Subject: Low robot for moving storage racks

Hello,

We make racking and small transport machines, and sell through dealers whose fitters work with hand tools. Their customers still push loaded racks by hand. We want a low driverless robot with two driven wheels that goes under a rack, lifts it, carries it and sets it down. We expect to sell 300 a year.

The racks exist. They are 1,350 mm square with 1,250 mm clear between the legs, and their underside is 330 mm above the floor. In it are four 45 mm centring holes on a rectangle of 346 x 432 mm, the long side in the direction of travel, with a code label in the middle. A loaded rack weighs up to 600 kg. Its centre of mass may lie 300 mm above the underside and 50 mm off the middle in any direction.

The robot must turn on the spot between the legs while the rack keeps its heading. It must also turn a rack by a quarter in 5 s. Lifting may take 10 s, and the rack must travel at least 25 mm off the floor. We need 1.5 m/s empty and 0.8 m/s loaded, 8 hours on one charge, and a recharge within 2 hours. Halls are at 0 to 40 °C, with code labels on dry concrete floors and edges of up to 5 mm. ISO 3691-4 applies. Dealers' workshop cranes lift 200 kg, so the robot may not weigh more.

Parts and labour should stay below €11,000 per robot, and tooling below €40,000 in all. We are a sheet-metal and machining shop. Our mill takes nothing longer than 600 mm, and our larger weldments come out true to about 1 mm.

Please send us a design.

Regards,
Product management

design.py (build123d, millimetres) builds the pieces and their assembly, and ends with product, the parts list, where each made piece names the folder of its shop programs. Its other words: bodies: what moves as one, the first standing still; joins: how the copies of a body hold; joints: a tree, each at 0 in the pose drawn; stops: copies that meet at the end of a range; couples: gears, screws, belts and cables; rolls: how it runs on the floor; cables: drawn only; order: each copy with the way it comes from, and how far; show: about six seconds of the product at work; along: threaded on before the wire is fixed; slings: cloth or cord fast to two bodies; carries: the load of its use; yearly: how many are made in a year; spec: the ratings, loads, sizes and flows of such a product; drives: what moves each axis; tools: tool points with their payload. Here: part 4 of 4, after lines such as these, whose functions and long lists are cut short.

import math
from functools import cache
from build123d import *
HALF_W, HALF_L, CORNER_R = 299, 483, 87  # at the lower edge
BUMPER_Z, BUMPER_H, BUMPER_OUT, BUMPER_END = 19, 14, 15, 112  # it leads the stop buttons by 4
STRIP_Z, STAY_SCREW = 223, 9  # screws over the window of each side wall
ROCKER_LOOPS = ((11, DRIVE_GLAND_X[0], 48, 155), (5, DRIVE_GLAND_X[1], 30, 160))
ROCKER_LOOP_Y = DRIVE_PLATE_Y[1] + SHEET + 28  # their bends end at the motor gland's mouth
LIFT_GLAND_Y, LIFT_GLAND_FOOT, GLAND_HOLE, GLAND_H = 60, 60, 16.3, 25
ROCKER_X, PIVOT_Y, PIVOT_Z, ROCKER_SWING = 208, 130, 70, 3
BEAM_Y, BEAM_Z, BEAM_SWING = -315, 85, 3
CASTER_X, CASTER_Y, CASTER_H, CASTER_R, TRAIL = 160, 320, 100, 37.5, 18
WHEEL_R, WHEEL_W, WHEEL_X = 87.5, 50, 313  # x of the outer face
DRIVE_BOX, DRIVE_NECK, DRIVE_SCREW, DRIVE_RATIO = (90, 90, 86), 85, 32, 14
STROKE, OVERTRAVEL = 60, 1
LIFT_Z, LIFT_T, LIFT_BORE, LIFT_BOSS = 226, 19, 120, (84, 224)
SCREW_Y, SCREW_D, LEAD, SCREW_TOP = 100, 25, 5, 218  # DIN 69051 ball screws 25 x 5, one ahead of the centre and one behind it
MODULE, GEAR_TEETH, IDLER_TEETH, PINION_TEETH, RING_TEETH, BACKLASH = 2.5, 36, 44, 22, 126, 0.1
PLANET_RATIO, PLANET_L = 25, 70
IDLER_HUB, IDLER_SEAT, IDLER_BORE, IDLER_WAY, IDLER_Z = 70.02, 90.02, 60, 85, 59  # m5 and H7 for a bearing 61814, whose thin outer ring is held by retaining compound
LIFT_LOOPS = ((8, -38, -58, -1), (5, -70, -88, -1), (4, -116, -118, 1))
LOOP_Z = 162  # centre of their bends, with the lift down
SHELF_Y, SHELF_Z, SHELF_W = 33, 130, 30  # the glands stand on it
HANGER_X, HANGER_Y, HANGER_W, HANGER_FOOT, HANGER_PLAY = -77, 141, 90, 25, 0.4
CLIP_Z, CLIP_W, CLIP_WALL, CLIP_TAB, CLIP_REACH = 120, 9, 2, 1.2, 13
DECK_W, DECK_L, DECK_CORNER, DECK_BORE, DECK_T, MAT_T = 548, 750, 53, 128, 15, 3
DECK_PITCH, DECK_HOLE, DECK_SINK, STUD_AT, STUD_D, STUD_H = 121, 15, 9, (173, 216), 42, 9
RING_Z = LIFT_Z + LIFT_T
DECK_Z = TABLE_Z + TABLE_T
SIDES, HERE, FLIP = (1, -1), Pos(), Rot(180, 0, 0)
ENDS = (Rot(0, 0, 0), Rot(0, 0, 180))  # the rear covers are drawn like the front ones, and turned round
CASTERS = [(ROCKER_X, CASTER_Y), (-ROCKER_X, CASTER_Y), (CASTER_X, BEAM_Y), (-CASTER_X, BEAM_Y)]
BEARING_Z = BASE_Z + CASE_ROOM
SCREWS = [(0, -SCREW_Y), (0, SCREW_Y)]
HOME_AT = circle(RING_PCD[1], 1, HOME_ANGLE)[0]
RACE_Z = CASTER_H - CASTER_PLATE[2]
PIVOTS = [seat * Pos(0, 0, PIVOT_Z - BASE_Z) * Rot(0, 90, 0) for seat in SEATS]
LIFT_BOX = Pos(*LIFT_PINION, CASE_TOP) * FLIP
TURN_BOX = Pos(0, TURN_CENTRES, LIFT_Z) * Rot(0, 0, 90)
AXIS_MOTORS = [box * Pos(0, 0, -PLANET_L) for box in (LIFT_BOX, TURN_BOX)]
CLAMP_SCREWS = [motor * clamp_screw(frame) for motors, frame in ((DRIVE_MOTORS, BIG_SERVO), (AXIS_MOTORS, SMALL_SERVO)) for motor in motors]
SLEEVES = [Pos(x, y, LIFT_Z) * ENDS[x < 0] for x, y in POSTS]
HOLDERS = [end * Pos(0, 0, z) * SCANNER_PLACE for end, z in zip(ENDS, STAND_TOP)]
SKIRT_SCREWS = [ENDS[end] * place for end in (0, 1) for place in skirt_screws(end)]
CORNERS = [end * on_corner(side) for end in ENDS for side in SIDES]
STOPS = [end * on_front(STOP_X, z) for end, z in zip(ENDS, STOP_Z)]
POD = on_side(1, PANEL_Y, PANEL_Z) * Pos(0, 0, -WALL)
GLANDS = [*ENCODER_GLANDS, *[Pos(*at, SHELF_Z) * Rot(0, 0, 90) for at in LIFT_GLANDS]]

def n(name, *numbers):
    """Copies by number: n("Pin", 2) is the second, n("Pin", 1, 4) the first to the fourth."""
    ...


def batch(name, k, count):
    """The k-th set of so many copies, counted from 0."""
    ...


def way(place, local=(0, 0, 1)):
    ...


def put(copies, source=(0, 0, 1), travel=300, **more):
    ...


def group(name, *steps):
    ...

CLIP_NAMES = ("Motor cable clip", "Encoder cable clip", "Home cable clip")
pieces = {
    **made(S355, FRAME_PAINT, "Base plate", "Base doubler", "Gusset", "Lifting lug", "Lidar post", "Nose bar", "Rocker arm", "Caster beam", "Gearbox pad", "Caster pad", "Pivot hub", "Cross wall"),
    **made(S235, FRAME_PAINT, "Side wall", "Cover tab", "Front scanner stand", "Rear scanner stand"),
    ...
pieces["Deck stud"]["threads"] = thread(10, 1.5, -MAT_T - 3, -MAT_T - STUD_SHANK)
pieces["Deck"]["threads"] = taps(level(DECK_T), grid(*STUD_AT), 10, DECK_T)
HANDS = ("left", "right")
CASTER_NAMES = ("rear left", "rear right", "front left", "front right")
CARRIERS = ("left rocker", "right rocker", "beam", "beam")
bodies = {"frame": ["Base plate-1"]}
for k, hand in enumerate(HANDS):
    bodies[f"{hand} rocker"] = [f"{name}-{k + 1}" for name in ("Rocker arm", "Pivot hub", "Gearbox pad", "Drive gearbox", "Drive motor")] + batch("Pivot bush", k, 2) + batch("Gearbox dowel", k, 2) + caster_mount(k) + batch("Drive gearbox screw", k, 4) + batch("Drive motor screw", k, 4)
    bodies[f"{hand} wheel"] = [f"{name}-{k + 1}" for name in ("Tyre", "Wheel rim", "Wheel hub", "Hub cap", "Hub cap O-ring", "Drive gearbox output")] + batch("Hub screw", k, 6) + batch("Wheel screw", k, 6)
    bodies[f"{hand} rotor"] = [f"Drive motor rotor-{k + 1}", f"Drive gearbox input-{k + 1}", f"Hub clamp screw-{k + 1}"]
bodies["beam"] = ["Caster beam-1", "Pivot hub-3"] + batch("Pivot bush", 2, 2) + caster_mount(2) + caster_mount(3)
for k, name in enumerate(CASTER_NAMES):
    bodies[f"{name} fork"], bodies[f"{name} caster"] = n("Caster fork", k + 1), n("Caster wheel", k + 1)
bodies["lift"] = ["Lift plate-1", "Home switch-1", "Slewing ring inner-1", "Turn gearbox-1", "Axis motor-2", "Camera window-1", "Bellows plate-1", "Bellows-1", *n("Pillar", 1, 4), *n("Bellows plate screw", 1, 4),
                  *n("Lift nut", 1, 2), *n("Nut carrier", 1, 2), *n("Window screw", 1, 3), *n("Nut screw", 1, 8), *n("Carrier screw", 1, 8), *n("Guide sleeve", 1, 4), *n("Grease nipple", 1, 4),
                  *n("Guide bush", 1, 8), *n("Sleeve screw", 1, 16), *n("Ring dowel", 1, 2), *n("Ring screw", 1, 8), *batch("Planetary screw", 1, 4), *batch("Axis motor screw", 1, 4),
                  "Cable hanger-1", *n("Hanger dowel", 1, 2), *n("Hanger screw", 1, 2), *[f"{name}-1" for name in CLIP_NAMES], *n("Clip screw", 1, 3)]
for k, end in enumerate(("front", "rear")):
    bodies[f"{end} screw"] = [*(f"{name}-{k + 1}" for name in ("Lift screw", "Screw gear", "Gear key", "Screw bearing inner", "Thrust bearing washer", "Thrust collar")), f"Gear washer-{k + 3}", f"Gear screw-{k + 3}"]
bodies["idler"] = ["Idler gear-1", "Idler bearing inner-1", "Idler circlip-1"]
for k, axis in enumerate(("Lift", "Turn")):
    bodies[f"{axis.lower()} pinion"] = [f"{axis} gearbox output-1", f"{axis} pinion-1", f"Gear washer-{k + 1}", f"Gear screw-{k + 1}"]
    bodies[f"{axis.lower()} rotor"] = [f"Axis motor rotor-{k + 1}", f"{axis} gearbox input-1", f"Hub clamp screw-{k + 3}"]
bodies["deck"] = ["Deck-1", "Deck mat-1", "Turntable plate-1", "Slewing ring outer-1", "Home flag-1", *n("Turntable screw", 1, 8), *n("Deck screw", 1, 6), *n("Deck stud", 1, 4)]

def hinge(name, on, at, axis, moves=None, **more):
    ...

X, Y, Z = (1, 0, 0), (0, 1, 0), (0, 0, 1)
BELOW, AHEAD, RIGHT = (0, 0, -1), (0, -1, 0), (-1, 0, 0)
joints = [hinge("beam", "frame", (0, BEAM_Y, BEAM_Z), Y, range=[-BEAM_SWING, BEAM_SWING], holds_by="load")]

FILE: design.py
for hand, side in zip(HANDS, SIDES):
    joints += [hinge(f"{hand} rocker", "frame", (side * ROCKER_X, PIVOT_Y, PIVOT_Z), X, range=[-ROCKER_SWING, ROCKER_SWING], holds_by="load"),
               hinge(f"{hand} wheel", f"{hand} rocker", (side * (WHEEL_X - WHEEL_W / 2), 0, WHEEL_R), X),
               hinge(f"{hand} rotor", f"{hand} rocker", (side * ROCKER_X, -DRIVE_NECK, WHEEL_R), Y)]
for name, carrier, (x, y) in zip(CASTER_NAMES, CARRIERS, CASTERS):
    joints += [hinge(f"{name} swivel", carrier, (x, y, RACE_Z), Z, f"{name} fork"), hinge(f"{name} caster", f"{name} fork", (x, y + TRAIL, CASTER_R), X)]
joints += [{"name": "lift", "type": "slide", "on": "frame", "moves": "lift", "at": [0, 0, LIFT_Z], "axis": list(Z), "range": [-OVERTRAVEL, STROKE + OVERTRAVEL]},
           hinge("front screw", "frame", (*SCREWS[0], BEARING_Z), Z), hinge("rear screw", "frame", (*SCREWS[1], BEARING_Z), Z), hinge("idler", "frame", (0, 0, IDLER_Z), Z),
           hinge("lift pinion", "frame", LIFT_BOX.position, Z), hinge("lift rotor", "frame", AXIS_MOTORS[0].position, Z),
           hinge("turntable", "lift", (0, 0, RING_Z + 15), Z, "deck"),
           hinge("turn pinion", "lift", TURN_BOX.position, Z), hinge("turn rotor", "lift", AXIS_MOTORS[1].position, Z)]

stops = [{"joint": "lift", "at": -OVERTRAVEL, "between": ["Guide bush-5", "Gear case-1"]}, {"joint": "lift", "at": STROKE + OVERTRAVEL, "between": ["Guide bush-1", "End washer-1"]},
         {"joint": "beam", "at": BEAM_SWING, "between": ["Caster beam-1", "Rubber buffer-5"]}, {"joint": "beam", "at": -BEAM_SWING, "between": ["Caster beam-1", "Rubber buffer-6"]}]
for k, hand in enumerate(HANDS):
    stops += [{"joint": f"{hand} rocker", "at": ROCKER_SWING, "between": [f"Rocker arm-{k + 1}", f"Rubber buffer-{2 * k + 1}"]},
              {"joint": f"{hand} rocker", "at": -ROCKER_SWING, "between": [f"Rocker arm-{k + 1}", f"Rubber buffer-{2 * k + 2}"]}]

couples = [*[{"follows": f"{hand} rotor", "drive": f"{hand} wheel", "ratio": side * DRIVE_RATIO, "between": [f"Drive gearbox input-{k + 1}", f"Drive gearbox output-{k + 1}"], "unit": True}
             for k, (hand, side) in enumerate(zip(HANDS, SIDES))],
           {"follows": "front screw", "drive": "lift", "ratio": -360 / LEAD, "between": ["Lift screw-1", "Lift nut-1"], "unit": True},
           {"follows": "idler", "drive": "front screw", "ratio": -GEAR_TEETH / IDLER_TEETH, "between": ["Idler gear-1", "Screw gear-1"]},
           {"follows": "rear screw", "drive": "idler", "ratio": -IDLER_TEETH / GEAR_TEETH, "between": ["Screw gear-2", "Idler gear-1"]},
           {"follows": "lift pinion", "drive": "front screw", "ratio": -1, "between": ["Lift pinion-1", "Screw gear-1"]},
           {"follows": "lift rotor", "drive": "lift pinion", "ratio": PLANET_RATIO, "between": ["Lift gearbox input-1", "Lift gearbox output-1"], "unit": True},
           {"follows": "turn pinion", "drive": "turntable", "ratio": -RING_TEETH / PINION_TEETH, "between": ["Turn pinion-1", "Slewing ring outer-1"]},
           {"follows": "turn rotor", "drive": "turn pinion", "ratio": PLANET_RATIO, "between": ["Turn gearbox input-1", "Turn gearbox output-1"], "unit": True}]

# Wheels: 2.4 N m x 14 x 0.9. Turntable: 1.27 N m x 143 x 0.85; its teeth put 1 kN on the gearbox's bearings, and 2 kN at the peak.
# Lift: 13 kN takes 11.5 N m at the two ball screws and 0.53 N m at the motor; the driver limits the current, and holds the lift to 3 kN downward.
# The screws share a load that stands ahead or behind. One that stands 70 to the side drags 2 kN on the bushes, 100 apart, at a friction of 0.24: 8.4 kN in all.
# The motor's brake holds 37 N m at the screws against the load's 4.6. Screws, guides and gears run in lithium grease.
drives = [*[{"joint": f"{hand} wheel", "by": [f"Drive motor-{k + 1}", f"Drive motor rotor-{k + 1}"], "rated": 30, "peak": 90, "speed": 1285, "brake": True} for k, hand in enumerate(HANDS)],
          {"joint": "lift", "by": ["Axis motor-1", "Axis motor rotor-1"], "rated": 13000, "peak": 20000, "speed": 10, "brake": True},
          {"joint": "turntable", "by": ["Axis motor-2", "Axis motor rotor-2"], "rated": 150, "peak": 300, "speed": 60, "brake": True}]


def join(kind, host, copies):
    return [[copy, host, kind] for copy in copies]


END_NAMES = ("Front", "Rear")
joins = [  # the welds are MIG fillets; ABS is bonded with methacrylate, lenses and floor window with polyurethane, rubber with contact adhesive; the bellows by its self-adhesive hook-and-loop tape
    *join("weld", "Base plate-1", ["Nose bar-1", "Lidar post-1", *n("Side wall", 1, 2), *n("Cross wall", 1, 2), *n("Gusset", 1, 4), *n("Base doubler", 1, 2), *n("Cover tab", 1, 8), "Front scanner stand-1", "Rear scanner stand-1"]),
    *join("weld", "Side wall-1", n("Cross wall", 1, 2)), *join("weld", "Side wall-2", n("Cross wall", 1, 2)), ["Nose bar-1", "Cross wall-1", "weld"],
    *join("weld", "Caster beam-1", ["Pivot hub-3", *n("Caster pad", 3, 4)]),
    *[j for k in range(3) for j in join("press", f"Pivot hub-{k + 1}", batch("Pivot bush", k, 2))],
    *[[f"Guide bush-{k + 1}", f"Guide sleeve-{k % 4 + 1}", "press"] for k in range(8)],
    *join("press", "Gear case-1", n("Screw bearing outer", 1, 2)), ["Idler bearing outer-1", "Gear case-1", "glue"], ["Idler bearing inner-1", "Idler gear-1", "press"], ["Idler circlip-1", "Idler gear-1", "snap"],
    ["Lift gearbox input-1", "Axis motor rotor-1", "clamp"], ["Turn gearbox input-1", "Axis motor rotor-2", "clamp"],
    *join("press", "Lift plate-1", n("Ring dowel", 1, 2) + n("Hanger dowel", 1, 2)), *join("press", "Base plate-1", n("Seat dowel", 1, 4)), *join("press", "Lidar post-1", n("Lidar dowel", 1, 2)),  # m6 in reamed holes, drawn at the nominal size
    *join("press", "Electronics tray-1", n("Standoff", 1, 4) + n("Clinch nut", 1, 4) + n("Clinch nut", 9, 14)), *join("press", "Battery clamp-1", n("Clinch nut", 5, 8)),  # the sheet flows into their grooves
    *join("glue", "Battery clamp-1", n("Battery pad", 1, 2)),
    ["Floor window-1", "Camera tube-1", "glue"], ["Lidar grommet-1", "Lidar post-1", "snap"],
    ["Deck mat-1", "Deck-1", "glue"], *[["Bellows-1", host, "glue"] for host in ("Bellows plate-1", "Front cover-1", "Rear cover-1")],
    *join("glue", "Front cover-1", ["Control pod-1", "Hood block-1", "Stop button backing-1", *n("Seam trim", 1, 2)])]
for k, end in enumerate(END_NAMES):
    joins += [*join("weld", f"Rocker arm-{k + 1}", [f"{name}-{k + 1}" for name in ("Pivot hub", "Gearbox pad", "Caster pad")]),
              *join("weld", f"Side wall-{k + 1}", batch("Gusset", k, 2) + batch("Lifting lug", k, 2)), *join("press", f"Gearbox pad-{k + 1}", batch("Gearbox dowel", k, 2)),
              [f"Base doubler-{k + 1}", f"Gusset-{2 * k + 2}", "weld"], *join("press", f"Lift screw-{k + 1}", [f"Screw bearing inner-{k + 1}", f"Thrust collar-{k + 1}"]),
              [f"Tyre-{k + 1}", f"Wheel rim-{k + 1}", "overmould"], *join("weld", f"Guard band-{k + 1}", [f"Guard ring-{k + 1}", f"Guard stay-{k + 1}"]),
              *join("glue", f"Side wall-{k + 1}", [f"Long edge trim-{k + 1}", *batch("Short edge trim", k, 2)]), [f"Grommet-{k + 1}", f"Side wall-{k + 1}", "snap"],
              [f"Drive gearbox input-{k + 1}", f"Drive motor rotor-{k + 1}", "clamp"],
              *join("glue", f"{end} skirt-1", [f"Bumper-{k + 1}", *batch("Cover boss", k, 4), *batch("Corner lens", k, 2)]),
              *join("glue", f"{end} cover-1", [f"{end} slot ceiling-1", *batch("Cover boss", k + 2, 4)])]


def caster_steps(k):
    return [put([f"{name}-{k + 1}" for name in ("Caster plate", "Caster fork", "Caster wheel")], BELOW, 120), put(batch("Caster screw", k, 4), BELOW, 120)]


def bush_steps(k):
    return [put(f"Pivot bush-{2 * k + 1}", way(PIVOTS[k]), 30), put(f"Pivot bush-{2 * k + 2}", way(PIVOTS[k] * FLIP), 30)]


def pivot_steps(k, name):
    return [put(f"@{name}"), put(f"Pivot pin-{k + 1}", way(PIVOTS[k]), 200), put(f"Pin set screw-{k + 1}")]


def servo_steps(k, axis, out):
    """A planetary gearbox goes into its pilot bore, then its pinion and its motor go on."""
    back = [-v for v in out]
    return [put([f"{axis} gearbox{part}-1" for part in ("", " input", " output")], back, 150), put(batch("Planetary screw", k, 4), out, 80),
            put(f"{axis} pinion-1", out, 80), put(f"Gear washer-{k + 1}", out, 80), put(f"Gear screw-{k + 1}", out, 80),
            put([f"Axis motor-{k + 1}", f"Axis motor rotor-{k + 1}"], back, 150), put(batch("Axis motor screw", k, 4), back, 150),
            put(f"Hub clamp screw-{k + 3}", way(CLAMP_SCREWS[k + 2]), 40)]


def skirt_steps(k):
    name = f"{END_NAMES[k].lower()} skirt"
    steps = [put(f"{END_NAMES[k]} skirt-1"), *[put(f"Cover boss-{j + 1}", way(SKIRT_SCREWS[j] * FLIP), 60) for j in range(4 * k, 4 * k + 4)]]
    for j in (2 * k, 2 * k + 1):
        inward = way(CORNERS[j], RIGHT)
        steps += [put(f"Corner lens-{j + 1}", inward, 60), put(f"Lamp board-{j + 1}", inward, 60), put(batch("Lamp screw", j, 2), inward, 60)]
    steps.append(put([f"Bumper-{k + 1}", *batch("Bumper cap", k, 2)], way(ENDS[k], AHEAD), 420))
    fitting = {"put": [f"@{name}"], "path": [[0, 20, 0], [0, 0, 300]]} if k else put(f"@{name}")  # the rear one comes down behind the main switch, then forward
    return [group(name, *steps), fitting, *[put(f"Skirt screw-{j + 1}", way(SKIRT_SCREWS[j]), 40) for j in range(4 * k, 4 * k + 4)],
            group(f"scanner {k + 1}", put([f"Laser scanner-{k + 1}", f"Scanner window-{k + 1}"]), put(f"Scanner holder-{k + 1}", way(HOLDERS[k], RIGHT), 40), put(batch("Scanner screw", k, 2), way(HOLDERS[k], RIGHT), 40)),
            put(f"@scanner {k + 1}"), put(batch("Holder screw", k, 2)), put(batch("Levelling screw", k, 2))]


def stop_steps(k):
    return [put([f"Stop button-{k + 1}", f"Stop button head-{k + 1}"], way(STOPS[k]), 60), put(f"Button nut-{k + 1}", way(STOPS[k] * FLIP), 48)]

def gland_steps(first, last):
    return [put(n("Cable gland", first, last), way(GLANDS[first - 1]), 40), put(n("Gland nut", first, last), way(GLANDS[first - 1] * FLIP), 20)]


def clinch_steps(k):
    return [put(batch("Clinch nut", 2 * k, 2), RIGHT, 20), put(batch("Clinch nut", 2 * k + 1, 2), X, 20)]


def swung_in(copies, source, rise, travel=220):
    """In under the side walls' overhang, then down."""
    return {"put": copies, "path": [[0, 0, rise], [travel * v for v in source]]}


# The second screw gear is meshed with both nut carriers square to the case and at one height, to the nearest tooth.
# In service the main switch is locked off first. A wheel comes off by its six screws. With deck and bellows off, each cover lifts off after four screws, then each scanner after two;
# the battery lifts out after its clamp, and the five grease nipples are reached through the side walls' windows.
order = [put("Base plate-1"), put("Nose bar-1"), put(n("Cross wall", 1, 2)), put(n("Side wall", 1, 2)), put(n("Gusset", 1, 2) + n("Lifting lug", 1, 2), X, 200), put(n("Gusset", 3, 4) + n("Lifting lug", 3, 4), RIGHT, 200),
         put([*n("Base doubler", 1, 2), *n("Cover tab", 1, 8), "Front scanner stand-1", "Rear scanner stand-1", "Lidar post-1"]), put(n("Seat dowel", 1, 4), Z, 40), put(n("Rubber buffer", 1, 6)),
         swung_in(["Pivot seat-1"], X, 50), swung_in(["Pivot seat-2"], RIGHT, 50), put(n("Seat screw", 1, 8), Z, 100),
         group("caster beam", put("Caster beam-1"), put("Pivot hub-3", AHEAD, 60), put(n("Caster pad", 3, 4), BELOW, 80), *bush_steps(2)),
         group("front axle", put("Pivot seat-3"), *pivot_steps(2, "caster beam")), swung_in(["@front axle"], RIGHT, 5, 520), put(n("Seat screw", 9, 12)), *caster_steps(2), *caster_steps(3)]
order += [  # the lift cable plate's shelf reaches over the gear case, and goes in before the right rocker
    *[group(f"ball screw {k}", put([f"Lift screw-{k}", f"Lift nut-{k}"]), put(f"Nut carrier-{k}", Z, 140), put(batch("Nut screw", k - 1, 4), BELOW, 80), put(f"Thrust collar-{k}", BELOW, 60)) for k in (1, 2)],
    *[group(f"switches {k}", put(f"Switch bracket-{k}"), put(switches, X, 60), put(nuts, RIGHT, 40))
      for k, switches, nuts in ((1, n("Limit switch", 1, 2), n("Switch nut", 1, 2)), (2, "Lift safety switch-1", "Switch nut-3"))],
    group("lift gearing", put("Gear case-1"), put(n("Guide post", 1, 4), Z, 60), put(n("Post screw", 1, 4), BELOW, 60),
          put(["Idler bearing outer-1", "Idler bearing inner-1"], Z, 40), put("Idler gear-1", BELOW, 60), put("Idler circlip-1", Z, 40),
          *[step for k in (1, 2) for step in (
              put([f"Screw bearing outer-{k}", f"Screw bearing inner-{k}"], BELOW, 60), put([f"Thrust bearing seat-{k}", f"Thrust bearing washer-{k}"], Z, 40), put(f"@ball screw {k}", Z, 80),
              put(f"Gear key-{k}", X, 12), put(f"Screw gear-{k}", BELOW, 60), put(f"Gear washer-{k + 2}", BELOW, 40), put(f"Gear screw-{k + 2}", BELOW, 40))],
          *servo_steps(0, "Lift", BELOW), put("@switches 1", X, 60), put("@switches 2", X, 60), put(n("Switch bracket screw", 1, 4)), put("Grease nipple-5", Z, 20)),
    group("camera tube", put("Camera tube-1"), put("Floor window-1", BELOW, 20)), put("@camera tube"), put(n("Tube screw", 1, 3)),
    put("@lift gearing"), put(n("Case screw", 1, 8)), put("Lowering relay-1"), put(n("Base unit screw", 9, 10)),
    group("lift cable plate", put("Lift cable plate-1"), *gland_steps(3, 5)), put("@lift cable plate", RIGHT, 200), put(n("Cable plate screw", 5, 6), RIGHT, 200)]
for k, (hand, side) in enumerate(zip(HANDS, SIDES)):
    out = (side, 0, 0)
    order += [group(f"{hand} rocker", put(f"Rocker arm-{k + 1}"), put(f"Pivot hub-{k + 1}", X, 60), put([f"Gearbox pad-{k + 1}", f"Caster pad-{k + 1}"], BELOW, 120), *bush_steps(k), put(batch("Gearbox dowel", k, 2), BELOW, 40),
                    put([f"Drive gearbox{part}-{k + 1}" for part in ("", " input", " output")], BELOW, 120), put(batch("Drive gearbox screw", k, 4), Z, 80),
                    put([f"Drive motor-{k + 1}", f"Drive motor rotor-{k + 1}"], AHEAD, 80), put(batch("Drive motor screw", k, 4), AHEAD, 160), put(f"Hub clamp screw-{k + 1}", Z, 60)),
              *pivot_steps(k, f"{hand} rocker"), *caster_steps(k),
              group(f"{hand} guard", put(f"Guard band-{k + 1}"), put(f"Guard ring-{k + 1}", out, 40), put(f"Guard stay-{k + 1}", Z, 40)),
              put(f"@{hand} guard", out, 200), put(batch("Guard screw", k, 2)), put(batch("Stay screw", k, 2), out, 200),
              put(f"Wheel hub-{k + 1}", out, 80), put(batch("Hub screw", k, 6), out, 80),
              group(f"{hand} hub cap", put(f"Hub cap-{k + 1}"), put(f"Hub cap O-ring-{k + 1}", (-side, 0, 0), 20)), put(f"@{hand} hub cap", out, 80),
              group(f"{hand} wheel", put(f"Wheel rim-{k + 1}"), {"put": [f"Tyre-{k + 1}"], "in_place": "poured"}), put(f"@{hand} wheel", out, 80), put(batch("Wheel screw", k, 6), out, 80),
              put(f"Drive cable plate-{k + 1}", out, 200), put(batch("Cable plate screw", k, 2), out, 200), *gland_steps(k + 1, k + 1), put(f"Motor gland-{k + 1}", Y, 40), put(f"Motor gland nut-{k + 1}", AHEAD, 20),
              put(f"Grommet-{k + 1}", out, 40)]
order += [
    put(n("Long edge trim", 1, 2) + n("Short edge trim", 1, 4)),
    group("cameras", put("Camera bracket-1"), put(n("Code camera", 1, 2), RIGHT, 80), put(n("Camera screw", 1, 4), X, 60)), put("@cameras"), put(n("Camera bracket screw", 1, 2)),
    *[group(f"guide {k + 1}", put(f"Guide sleeve-{k + 1}"), put(f"Guide bush-{k + 1}", Z, 60), put(f"Guide bush-{k + 5}", BELOW, 60), put(f"Grease nipple-{k + 1}", way(SLEEVES[k], X), 20)) for k in range(4)],
    group("lift plate", put("Lift plate-1"), put(n("Hanger dowel", 1, 2), BELOW, 40), *[put(f"@guide {k + 1}", BELOW, 60) for k in range(4)], put(n("Sleeve screw", 1, 16), Z, 60), *servo_steps(1, "Turn", Z),
          put("Home switch-1", BELOW, 60), put(n("Ring dowel", 1, 2), Z, 40),
          put("Cable hanger-1", BELOW, 200), put(n("Hanger screw", 1, 2), BELOW, 200), put([f"{name}-1" for name in CLIP_NAMES], AHEAD, 40), put(n("Clip screw", 1, 3), AHEAD, 40)),
    put("@lift plate"), put(n("Carrier screw", 1, 8)), put("Camera window-1"), put(n("Window screw", 1, 3)), put(n("End washer", 1, 4)), put(n("End screw", 1, 4)),
    group("slewing ring", put(["Slewing ring inner-1", "Slewing ring outer-1"]), put("Home flag-1", BELOW, 40)), put("@slewing ring"), put(n("Ring screw", 1, 8)),
    put(n("Pillar", 1, 4)), put("Turntable plate-1"), put(n("Turntable screw", 1, 8)),
    group("charge contacts", put("Charge bracket-1"), put(["Charge contacts-1", "Plus contact-1", "Minus contact-1"], Y, 40), put(n("Contact screw", 1, 2), AHEAD, 80)), put("@charge contacts"), put(n("Charge bracket screw", 1, 2)),
    put("Switch panel-1"), put(n("Switch panel screw", 1, 2)), put(["Main switch-1", "Main fuse-1"], Y, 60), put(n("Panel unit screw", 1, 6), Y, 40),
    put("Battery-1"), group("battery clamp", put("Battery clamp-1"), *clinch_steps(1), put(n("Battery pad", 1, 2), BELOW, 20)), put("@battery clamp"),
    put(["Radio-1", "Speaker-1", "Charge relay-1", "Brake resistor-1"]), put(n("Base unit screw", 1, 8)),
    group("electronics", put("Electronics tray-1"), *clinch_steps(0), put(n("Standoff", 1, 4) + n("Clinch nut", 9, 14), BELOW, 30),
          put(["Navigation computer-1", "Safety controller-1", "Power board-1"], Z, 100), put(n("Tray unit screw", 1, 6) + n("Board screw", 1, 4), Z, 100)),
    put("@electronics"), put(n("Tie shim", 1, 2)), put(n("Tie screw", 1, 2) + n("Tie screw", 5, 6), X, 200), put(n("Tie screw", 3, 4) + n("Tie screw", 7, 8), RIGHT, 200),
    {"put": ["Contactor-1"], "path": [[5, 0, 0], [0, 45, 0], [200, 0, 0]]}, put(["Servo driver-1", "Precharge relay-1"], X, 200), put(n("Wall unit screw", 1, 8), X, 200), put(["Servo driver-2", "Converter-1"], RIGHT, 200), put(n("Wall unit screw", 9, 16), RIGHT, 200),
    *skirt_steps(0), *skirt_steps(1),
    group("controls", put("Control pod-1"), *[put(copies, way(POD), 60) for copies in ("Service socket-1", "Selector switch-1", ["Start button-1", "Start button lens-1"], "Reset button-1")], put(n("Panel nut", 1, 4), way(POD * FLIP), 60)),
    group("lidar", put("Lidar bracket-1"), put(["Lidar-1", "Lidar window-1", "Lidar bezel-1", "Lidar cap-1"], Z, 60), put(n("Lidar screw", 1, 2), BELOW, 80)),
    put(n("Lidar dowel", 1, 2), AHEAD, 40), put("@lidar", AHEAD, 120), put(n("Lidar bracket screw", 1, 2), AHEAD, 120), put("Lidar grommet-1", AHEAD, 120),
    group("front cover", put("Front cover-1"), put(n("Cover boss", 9, 12) + ["Hood block-1"], BELOW, 140), put("Stop button backing-1", way(STOPS[0] * FLIP), 40), put("Sensor hood-1", Z, 80), put(n("Hood screw", 1, 2), Y, 60),
          put("@controls", way(POD * FLIP), 60), *stop_steps(0), put("Front slot ceiling-1", BELOW, 40), put(n("Seam trim", 1, 2), Y, 40)),
    group("rear cover", put("Rear cover-1"), put(n("Cover boss", 13, 16), BELOW, 100), *stop_steps(1),
          put(["Charge socket-1", "Brake release switch-1"], way(STOPS[1]), 60), put(n("Button nut", 3, 4), way(STOPS[1] * FLIP), 48), put("Rear slot ceiling-1", BELOW, 40)),
    put("@front cover"), put("@rear cover"), put(n("Cover screw", 1, 8)), put("Bellows-1"), put("Bellows plate-1"), put(n("Bellows plate screw", 1, 4)),
    group("deck", put("Deck-1"), put("Deck mat-1", Z, 40), put(n("Deck stud", 1, 4), Z, 40)),
    put("@deck"), put(n("Deck screw", 1, 6)), put("Earthing strap-1", BELOW, 40), put("Strap screw-1", BELOW, 40)]


def run(body, d, corners, radius=None):
    """A cable's points and headings along straight runs, with bends of 3.5 diameters, or of the radius, between them."""
    points = [Vector(*c) for c in corners]
    ways = [(b - a).normalized() for a, b in zip(points, points[1:])]
    marks = [(points[0], ways[0])]
    for corner, a, b in zip(points[1:], ways, ways[1:]):
        reach = (radius or 3.5 * d) * math.tan(math.radians(a.get_angle(b) / 2))
        marks += [(corner - a * reach, a), (corner + b * reach, b)]
    marks.append((points[-1], ways[-1]))
    kept = [mark for mark, after in zip(marks, marks[1:]) if (after[0] - mark[0]).length > 0.5] + marks[-1:]
    return [[body, [round(v, 2) for v in point], [round(v, 4) for v in heading]] for point, heading in kept]


def cable(d, finish, corners):
    return {"d": d, "finish": finish, "through": run("frame", d, corners)}


def rocker_cable(hand, loop, finish, carried, end):
    """From its plug it hangs free, aft and up in a lying U, then runs forward through its gland and inboard to its end. The points are given for the left."""
    d, gland_x, r, foot_z = loop
    foot, head = Vector(carried[-1][0], ROCKER_LOOP_Y + r, foot_z), Vector(gland_x, ROCKER_LOOP_Y + r, STRIP_Z)
    crown, side = head + (foot - head).normalized() * r, SIDES[HANDS.index(hand)]
    runs = [*carried, foot, crown], [(gland_x, ROCKER_LOOP_Y, STRIP_Z), (gland_x, end[1], STRIP_Z), end]
    free, fixed = ([(side * x, y, z) for x, y, z in corners] for corners in runs)
    return {"d": d, "finish": finish, "through": run(f"{hand} rocker", d, free, r) + run("frame", d, fixed)}


def lift_cable(loop, finish, carried, corners):
    """From its last corner on the lift it runs level and up through its clip, over in an upright U, down through its gland, and level to its first corner on the frame."""
    d, clip_x, gland_x, side = loop
    clip, gland = (clip_x, HANGER_Y - CLIP_WALL - d / 2), (gland_x, SHELF_Y)
    r = math.dist(clip, gland) / 2
    crown = ((clip[0] + gland[0]) / 2, (clip[1] + gland[1]) / 2, LOOP_Z + r)
    return {"d": d, "finish": finish, "through": [*run("lift", d, [*carried, (*clip, carried[-1][2]), (*clip, CLIP_Z + CLIP_W / 2)]),
                                                  *run("frame", d, [crown, (*gland, LOOP_Z + r), (*gland, LOOP_Z)], r),
                                                  *run("frame", d, [(*gland, SHELF_Z + GLAND_H), (*gland, corners[0][2]), *corners])]}


RED_WIRE, BLACK_WIRE, MOTOR_CORD, ENCODER_CORD = "#c0281e plastic", "black rubber", "#e8741a plastic", "#2e8b45 plastic"
SIGNAL_CORD, SAFETY_CORD, DATA_CORD = "#8a8d90 plastic", "#e6c419 plastic", "#2a62b8 plastic"

# The three leads to the lift are polyurethane drag-chain cables, rated to flex at 5 diameters. Each stands in a U between a P-clip on the lift and a gland on the frame;
#   the two are level at half stroke, so the bend rolls along the cable and no plug is pulled.
# The two leads to each rocker are of the same kind, which takes 4 diameters where the bend does not roll. Each lies in a slack U that opens and closes a little.
#   The motor's swivelling plugs are turned inboard and the glands stand outboard, so the U lies aslant and is wider than the room is high.
# Main switch, at the rear and in reach under a rack: it parts both poles of the battery from every rail and from both ways of charging, and can be locked off.
#   Only its two leads, which the battery's own protection guards, stay live. The fuses beside it are changed from outside.
# Rail 48 V, 41 A rated and 110 A for two seconds: battery, main switch, slow 60 A fuse, two-pole contactor, both servo drivers; 16 mm2 to the contactor, single cores of 6 mm2 beyond.
#   The precharge relay fills the drivers through 10 ohm (5 A) before the contactor closes. What braking returns goes to the battery, or to the brake resistor.
#   The drivers' four cores lie inboard of the left rocker, tied to guard stay and cable plate; the right driver's pair goes on along the side wall and the front cross wall.
# Charging, 25 A: contacts, charge relay, its fuse, main switch, battery. The computer closes the relay only in the dock, so the contacts are dead elsewhere.
#   The socket at the rear joins behind the relay and ahead of the fuse: a hand charger there wakes and charges a flat battery with nothing else alive.
# Rail 24 V, 6 A: battery, main switch, 10 A branch fuse, converter (switched by the on-off switch), power board. The board feeds the computer, the safety
#   controller, the logic and brakes of both drivers, and the four lamp boards, which it switches on the computer's signal.
# Left driver: left wheel (18 A, 54 A peak; 2.5 mm2) and lift (10 A, 20 A peak; 1 mm2), their brakes and encoders, both limit switches, the brake resistor.
# Right driver: right wheel and turntable, their brakes and encoders, the home switch. Brake cores lie in the motor cables.
# Safety controller: in, both stop buttons, both safety edges, both scanners (which it feeds), start and reset, both wheels' safety encoders as the drivers
#   pass them on, both channels of the lift's safety switch, and the mirror contacts of contactor and precharge relay; out, their coils, and stop request and safe torque off of both drivers.
#   It allows 2 m/s only while that switch sees the lift within 2 of its lowest place, where no rack rests on the deck; without the signal it holds the robot to 1 m/s.
#   It switches the scanners' fields by speed. At a stop the motors brake at 1 m/s2 on a ramp that it
#   watches (SS1, IEC 61800-5-2); the brakes fall at standstill, or at once if the ramp fails (190 J each, laden). Only stop buttons and faults open the contactor.
# Brake release, with the contactor open and no need of the computer: key left feeds 24 V to both wheel brakes, so that the robot can be pushed; key right
#   to the lift's, through the lowering relay. The computer shuts down with 5% left in the battery, which is kept for this.
# Lowering relay, in the lift motor's cable, its coil beside the contactor's: pulled in, it joins windings and brake to the driver; dropped, it puts the windings on 3 x 1 ohm
#   and the brake on the key, so the key frees only a retarded motor. 600 kg (0.14 N m at the motor, 0.127 N m/A) then sink at 290 rpm or 1 mm/s, with 4 W and 0.03 J in the rotor.
# Computer: lidar, both cameras and radio (data and 24 V in one cable), speaker, service socket, charge relay, and CAN to the drivers and the battery.
cables = [
    *[rocker_cable(hand, ROCKER_LOOPS[0], MOTOR_CORD, [(ROCKER_X, -171, 135), (185, -138, 135)], (172, -165, 228)) for hand in HANDS],  # wheel motors and brakes
    *[rocker_cable(hand, ROCKER_LOOPS[1], ENCODER_CORD, [(196, -210, 133), (170, -179, 133)], (172, -140, 228)) for hand in HANDS],  # wheel encoders
    lift_cable(LIFT_LOOPS[0], MOTOR_CORD, [(-38, 173, 84)], [(-170, 100, 94), (-170, 100, 247), (-245, 100, 247), (-245, -190, 247), (-172, -190, 230)]),  # turn motor and brake
    lift_cable(LIFT_LOOPS[1], ENCODER_CORD, [(-42, 185, 53), (-59.5, 185, 53), (-59.5, 185, 95)], [(-146, SHELF_Y, 100), (-158, 75, 108), (-175, 85, 185), (-175, -205, 185), (-210, -205, 185), (-210, -205, 230), (-172, -205, 230)]),  # turn encoder
    lift_cable(LIFT_LOOPS[2], SIGNAL_CORD, [(*HOME_AT, 204.5), (*HOME_AT, 100)], [(-135, 10, 108), (-135, 10, 190), (-135, -95, 190), (-190, -95, 190), (-190, -220, 190), (-190, -220, 230), (-172, -220, 230)]),  # home switch
    cable(8, MOTOR_CORD, [(12, -225, 215), (40, -225, 215), (40, -125, 215), (40, -125, 110), (100, -125, 110), (100, -50, 110), (100, -50, 80)]),  # lift motor and brake to lowering relay
    cable(8, MOTOR_CORD, [(90, -5, 80), (90, -5, 135), (90, -140, 135), (150, -140, 135), (150, -240, 135), (210, -240, 135), (210, -240, 230), (172, -240, 230)]),  # lowering relay to left driver
    cable(7, RED_WIRE, [(55, 260, 231), (85, 260, 231), (85, 377, 231), (138, 377, 231), (138, 377, 128), (138, 450, 128), (138, 450, 100)]),  # battery plus to main switch
    cable(7, BLACK_WIRE, [(55, 245, 231), (100, 245, 231), (100, 377, 240), (150, 377, 240), (150, 377, 128), (150, 450, 128), (150, 450, 100)]),  # battery minus to main switch
    cable(7, RED_WIRE, [(116, 455, 70), (98, 455, 70)]),  # main switch to both fuses
    cable(7, RED_WIRE, [(85, 440, 75), (85, 415, 75), (145, 415, 75), (145, 365, 75), (145, 365, 190), (145, 220, 190), (215, 220, 190), (215, 140, 190), (188, 140, 190)]),  # main fuse to contactor
    cable(7, BLACK_WIRE, [(135, 440, 65), (135, 370, 65), (135, 370, 210), (215, 370, 210), (215, 140, 210), (188, 140, 210)]),  # main switch to contactor, minus
    cable(5.5, RED_WIRE, [(185, 97, 185), (185, 85, 185), (164, 35, 200), (164, -110, 200), (203, -110, 200), (203, -140, 170), (172, -140, 170)]),  # contactor to left driver, plus
    cable(5.5, BLACK_WIRE, [(185, 97, 205), (185, 85, 205), (152, 35, 200), (152, -117, 200), (203, -117, 200), (203, -150, 170), (172, -150, 170)]),  # contactor to left driver, minus
    cable(5.5, RED_WIRE, [(185, 97, 195), (185, 85, 195), (158, 35, 200), (158, -90, 200), (152, -90, 116), (152, -264, 116), (-152, -264, 116), (-152, -100, 116), (-152, -100, 180), (-195, -100, 180), (-195, -140, 170), (-172, -140, 170)]),  # contactor to right driver, plus
    cable(5.5, BLACK_WIRE, [(185, 97, 215), (185, 85, 215), (146, 35, 200), (146, -90, 200), (146, -90, 122), (146, -264, 122), (-146, -264, 122), (-146, -110, 122), (-146, -110, 180), (-195, -110, 180), (-195, -150, 170), (-172, -150, 170)]),  # contactor to right driver, minus
    cable(5, BLACK_WIRE, [(188, 140, 200), (210, 140, 200), (210, 205, 200), (176, 205, 200)]),  # battery side of the contactor to precharge relay
    cable(5, BLACK_WIRE, [(176, 175, 210), (210, 175, 210), (210, 175, 245), (210, 110, 245), (210, 110, 200), (188, 110, 200)]),  # precharge relay to load side of the contactor
    cable(5, BLACK_WIRE, [(85, -430, 64), (85, -430, 90), (85, -395, 90), (145, -395, 90), (145, -395, 170), (145, -260, 170), (200, -260, 170), (200, -190, 170), (172, -190, 170)]),  # brake resistor
    cable(5, ENCODER_CORD, [(12, -225, 245), (35, -225, 245), (35, -225, 210), (35, -260, 210), (35, -260, 250), (190, -260, 250), (190, -260, 195), (190, -225, 195), (190, -225, 230), (172, -225, 230)]),  # lift encoder
    cable(5, DATA_CORD, [(-43, 0, 180), (-145, 0, 180), (-145, -80, 180), (-145, -80, 250), (-145, -255, 250), (-50, -255, 250), (-50, -290, 250), (-50, -290, 210)]),  # upward camera
    cable(5, DATA_CORD, [(-43, 0, 125), (-125, 0, 125), (-125, 0, 75), (-125, -240, 75), (-125, -240, 230), (-60, -240, 230), (-60, -290, 230), (-60, -290, 210)]),  # floor camera
    cable(5, RED_WIRE, [(5, 460, 70), (5, 430, 70), (5, 430, 105), (-100, 430, 105), (-100, 430, 70)]),  # charge plus to relay
    cable(5, RED_WIRE, [(-140, 425, 70), (-140, 425, 95), (-140, 460, 95), (65, 460, 95), (65, 460, 130), (125, 460, 130), (125, 460, 100)]),  # charge relay to main switch
    cable(5, BLACK_WIRE, [(-5, 460, 70), (-5, 420, 70), (55, 420, 70), (55, 420, 35), (125, 420, 35), (125, 420, 80), (125, 440, 80)]),  # charge minus to main switch
    cable(5, RED_WIRE, [(155, 447.8, 205), (155, 400, 205), (155, 400, 90), (155, 435, 90), (-140, 435, 90), (-140, 435, 70)]),  # charge socket, plus, to the relay's fuse
    cable(5, BLACK_WIRE, [(150, 447.8, 205), (150, 385, 205), (150, 385, 135), (150, 455, 135), (185, 455, 135), (185, 455, 70), (160, 455, 70)]),  # charge socket, minus, to main switch
    cable(3, RED_WIRE, [(70, 450, 90), (-55, 450, 90), (-55, 450, 35), (-55, 475, 35), (-170, 475, 35), (-170, 385, 35), (-140, 385, 35), (-140, 270, 35), (-140, 270, 230), (-185, 270, 230), (-185, 230, 230), (-172, 230, 230)]),  # branch fuse to converter
    cable(3, BLACK_WIRE, [(150, 440, 85), (150, 425, 85), (150, 425, 40), (-60, 425, 40), (-60, 460, 40), (-165, 460, 40), (-165, 390, 40), (-140, 390, 40), (-140, 255, 40), (-140, 255, 145), (-140, 220, 145), (-185, 220, 145), (-185, 220, 230), (-172, 220, 230)]),  # main switch to converter, minus
    cable(6, BLACK_WIRE, [(-172, 160, 230), (-195, 160, 230), (-195, 160, 145), (-145, 160, 145), (-145, -295, 145), (5, -295, 145), (5, -250, 145), (5, -250, 190), (5, -295, 190), (5, -295, 163.6)]),  # converter to power board
    cable(5, SAFETY_CORD, [(245, -431, 57), (245, -431, 35), (280, -431, 35), (280, -245, 35), (155, -245, 35), (155, -245, 160), (155, -375, 160), (155, -375, 245), (120, -375, 245), (120, -375, 224)]),  # front scanner
    cable(5, SAFETY_CORD, [(-245, 431, 102), (-245, 431, 40), (-245, 465, 40), (140, 465, 40), (140, 260, 40), (140, 260, 80), (140, -215, 80), (140, -215, 145), (140, -290, 145), (80, -290, 145), (80, -255, 145), (125, -255, 145), (125, -255, 245), (125, -290, 245), (90, -290, 245), (90, -290, 224)]),  # rear scanner
    cable(4, SAFETY_CORD, [(150, -438.2, 185), (150, -345, 185), (150, -345, 250), (150, -375, 250), (110, -375, 250), (110, -375, 224)]),  # front stop button
    cable(4, SAFETY_CORD, [(-150, 437.8, 205), (-150, 330, 205), (-150, 330, 140), (-150, -260, 140), (100, -260, 140), (100, -260, 240), (100, -290, 240), (100, -290, 224)]),  # rear stop button
    cable(4, SAFETY_CORD, [(80, -483, 28), (80, -465, 28), (80, -465, 60), (35, -465, 60), (35, -405, 60), (35, -405, 195), (35, -375, 195), (35, -375, 240), (100, -375, 240), (100, -375, 224)]),  # front safety edge
    cable(4, SAFETY_CORD, [(-80, 483, 28), (-80, 465, 28), (-80, 465, 130), (-150, 465, 130), (-150, -260, 130), (110, -260, 130), (110, -260, 240), (110, -290, 240), (110, -290, 224)]),  # rear safety edge
    cable(4, SAFETY_CORD, [(120, -290, 224), (120, -290, 255), (120, -210, 255), (170, -210, 255), (170, 120, 255), (205, 120, 255), (205, 120, 200), (188, 120, 200)]),  # contactor coil and mirror contact
    cable(4, SAFETY_CORD, [(120, -300, 224), (120, -300, 250), (120, -270, 250), (175, -270, 250), (175, -270, 215), (145, -270, 215), (145, -270, 245), (145, 190, 245), (190, 190, 245), (190, 190, 200), (176, 190, 200)]),  # precharge coil and mirror contact
    cable(4, SAFETY_CORD, [(120, -315, 224), (120, -315, 250), (195, -315, 250), (195, -315, 200), (195, -240, 200), (195, -240, 170), (172, -240, 170)]),  # stop request and safe torque off
    cable(4, SAFETY_CORD, [(172, -180, 170), (190, -180, 170), (190, -180, 250), (145, -180, 250), (145, -250, 250), (110, -250, 250), (110, -305, 250), (110, -305, 224)]),  # left wheel speed to safety controller
    cable(4, SAFETY_CORD, [(-172, -180, 170), (-190, -180, 170), (-190, -180, 250), (-150, -180, 250), (-150, -270, 250), (-120, -270, 250), (-120, -305, 250), (100, -305, 250), (100, -305, 224)]),  # right wheel speed to safety controller
    cable(4, SIGNAL_CORD, [(105, 437.8, 205), (105, 410, 205), (145, 410, 205), (145, 225, 205), (145, 225, 240), (145, -95, 240), (145, -95, 205), (195, -95, 205), (195, -165, 205), (195, -165, 170), (172, -165, 170)]),  # brake release to left driver
    cable(4, SIGNAL_CORD, [(95, 437.8, 205), (95, 420, 205), (-145, 420, 205), (-145, 330, 205), (-178, 290, 200), (-178, 0, 200), (-195, -40, 200), (-195, -165, 200), (-195, -165, 170), (-172, -165, 170)]),  # brake release to right driver
    cable(4, SIGNAL_CORD, [(100, 437.8, 200), (100, 410, 200), (145, 410, 200), (145, 215, 200), (145, 215, 95), (145, -25, 95), (115, -25, 95), (115, -25, 80)]),  # brake release to lowering relay
    cable(3, SAFETY_CORD, [(188, 125, 195), (200, 125, 195), (200, 125, 165), (145, 125, 165), (145, 125, 100), (145, -25, 100), (105, -25, 100), (105, -25, 80)]),  # lowering relay's coil, from the contactor's
    cable(4, SIGNAL_CORD, [(250.4, -255, 170), (225, -255, 170), (225, -255, 250), (225, -320, 250), (120, -320, 250), (120, -350, 250), (120, -350, 224)]),  # start button
    cable(4, SIGNAL_CORD, [(250.4, -225, 170), (200, -225, 170), (200, -225, 255), (200, -360, 255), (120, -360, 255), (120, -360, 224)]),  # reset button
    cable(4, BLACK_WIRE, [(60, -335, 163.6), (60, -335, 210), (60, -305, 210), (60, -305, 240), (60, -355, 240), (90, -355, 240), (90, -355, 224)]),  # 24 V to safety controller
    cable(4, BLACK_WIRE, [(40, -335, 163.6), (40, -335, 180), (40, -275, 180), (120, -275, 180), (120, -215, 180), (120, -215, 250), (190, -215, 250), (190, -215, 170), (172, -215, 170)]),  # 24 V to left driver
    cable(4, BLACK_WIRE, [(20, -335, 163.6), (20, -335, 215), (-190, -335, 215), (-190, -225, 215), (-190, -225, 170), (-172, -225, 170)]),  # 24 V to right driver
    cable(5, BLACK_WIRE, [(0, -335, 163.6), (0, -335, 195), (0, -375, 195), (0, -375, 230), (-40, -375, 230), (-40, -375, 210)]),  # 24 V to computer, and the lamp signal back
    cable(4, DATA_CORD, [(90, -315, 224), (90, -315, 245), (90, -345, 245), (-35, -345, 245), (-35, -290, 245), (-35, -290, 210)]),  # safety controller to computer
    cable(4, DATA_CORD, [(-110, -290, 210), (-110, -290, 245), (-110, -320, 245), (-110, -320, 215), (-190, -320, 215), (-190, -320, 170), (-190, -240, 170), (-172, -240, 170)]),  # CAN, computer to right driver
    cable(5, DATA_CORD, [(-172, -205, 170), (-195, -205, 170), (-195, -295, 170), (-195, -295, 135), (195, -295, 135), (195, -250, 135), (195, -250, 170), (195, -205, 170), (172, -205, 170)]),  # CAN, stop request and safe torque off, driver to driver
    cable(4, DATA_CORD, [(-55, 245, 230), (-125, 245, 230), (-125, 210, 230), (-125, 210, 70), (-125, -240, 70), (-90, -240, 70), (-90, -240, 225), (-90, -290, 225), (-90, -290, 210)]),  # CAN, battery to computer
    cable(3, SIGNAL_CORD, [(-120, 430, 70), (-120, 430, 120), (-145, 430, 120), (-145, 405, 120), (-145, 405, 155), (-145, -265, 155), (-145, -265, 250), (-75, -265, 250), (-75, -290, 250), (-75, -290, 210)]),  # charge relay coil
    cable(4, SIGNAL_CORD, [(74.5, -100, 102), (125, -100, 102), (125, -130, 102), (125, -130, 195), (125, -85, 195), (190, -85, 195), (190, -190, 195), (190, -190, 230), (172, -190, 230)]),  # lower limit switch
    cable(4, SIGNAL_CORD, [(74.5, -100, 168), (115, -100, 168), (115, -70, 168), (145, -70, 168), (145, -115, 168), (145, -115, 236), (195, -115, 236), (195, -205, 236), (172, -205, 230)]),  # upper limit switch
    cable(4, SAFETY_CORD, [(74.5, 100, 102), (125, 100, 102), (125, 100, 50), (125, 15, 50), (125, 15, 80), (125, -235, 80), (125, -235, 255), (155, -235, 255), (155, -265, 255), (100, -265, 255), (100, -315, 255), (100, -315, 224)]),  # lift safety switch, two channels, to safety controller
    cable(5, DATA_CORD, [(0, -448, 199), (0, -448, 166), (0, -383, 166), (-15, -370, 235), (-55, -370, 235), (-55, -370, 210)]),  # lidar
    cable(5, DATA_CORD, [(-120, -420, 60), (-120, -420, 80), (-120, -375, 80), (-120, -375, 115), (-155, -375, 115), (-155, -375, 230), (-110, -375, 230), (-110, -375, 210)]),  # radio
    cable(4, BLACK_WIRE, [(0, -443, 58), (0, -443, 75), (-30, -443, 75), (-30, -405, 75), (-30, -405, 135), (-160, -405, 135), (-160, -375, 135), (-160, -375, 235), (-95, -375, 235), (-95, -375, 210)]),  # speaker
    cable(5, DATA_CORD, [(250.4, -315, 170), (220, -315, 170), (220, -315, 230), (220, -370, 230), (-40, -370, 230), (-40, -335, 230), (-75, -335, 230), (-75, -375, 230), (-75, -375, 210)]),  # service socket
    cable(4, SIGNAL_CORD, [(250.4, -285, 170), (195, -285, 170), (195, -285, 140), (-155, -285, 140), (-155, -90, 140), (-155, -90, 230), (-155, 125, 230), (-190, 125, 230), (-190, 210, 230), (-172, 210, 230)]),  # on-off switch to converter
    cable(4, SIGNAL_CORD, [(264.5, -448.5, 65), (264.5, -448.5, 50), (190, -448.5, 50), (190, -390, 50), (155, -390, 50), (155, -390, 180), (60, -390, 180), (60, -360, 180), (60, -360, 163.6)]),  # front left lamp
    cable(4, SIGNAL_CORD, [(264.5, 448.5, 65), (264.5, 448.5, 45), (140, 448.5, 45), (140, 360, 45), (140, 360, 150), (140, -405, 150), (40, -405, 150), (40, -405, 180), (40, -360, 180), (40, -360, 163.6)]),  # rear left lamp
    cable(4, SIGNAL_CORD, [(-264.5, 448.5, 65), (-264.5, 448.5, 50), (-264.5, 375, 50), (-264.5, 375, 110), (-175, 375, 110), (-175, 375, 150), (-145, 375, 150), (-145, -390, 150), (-145, -390, 180), (20, -390, 180), (20, -360, 180), (20, -360, 163.6)]),  # rear right lamp
    cable(4, SIGNAL_CORD, [(-264.5, -448.5, 65), (-264.5, -448.5, 45), (-264.5, -395, 45), (-135, -395, 45), (-135, -395, 185), (0, -395, 185), (0, -360, 185), (0, -360, 163.6)]),  # front right lamp
]

product = {
    "name": "Lifting AMR, differential drive mobile robot",
    "yearly": 300,
    "pieces": pieces, "bodies": bodies, "joins": joins, "joints": joints, "stops": stops, "couples": couples, "drives": drives, "cables": cables, "order": order,
    "slings": [["Bellows-1", "frame", "lift"]],
    "rolls": {"along": list(AHEAD), "wheels": [[f"{hand} wheel", f"Tyre-{k + 1}"] for k, hand in enumerate(HANDS)] + [[f"{name} caster", f"Caster wheel-{k + 1}"] for k, name in enumerate(CASTER_NAMES)]},
    "tools": [{"on": "Deck mat-1", "at": [0, DECK_BORE / 2 + 6, DECK_Z + DECK_T + MAT_T], "payload_kg": 600}],
    "carries": [{"on": ["Deck mat-1"], "newtons": 5900}],
    "show": [{"light": True, "seconds": 0.3}, {"move": {"roll": 400}, "seconds": 1.5}, {"move": {"lift": STROKE}, "seconds": 1.5}, {"move": {"turntable": 180}, "seconds": 2}, {"move": {"roll": 0}, "seconds": 1.5}, {"move": {"lift": 0}, "seconds": 1}],
    "spec": {"size": [2 * (HALF_W + BUMPER_OUT), 2 * (HALF_L + BUMPER_OUT), DECK_Z + DECK_T + MAT_T + STUD_H], "grams": 172000, "volts": 48, "watts": 200, "run_hours": 8, "ambient": 45, "celsius": [0, 40]},
}
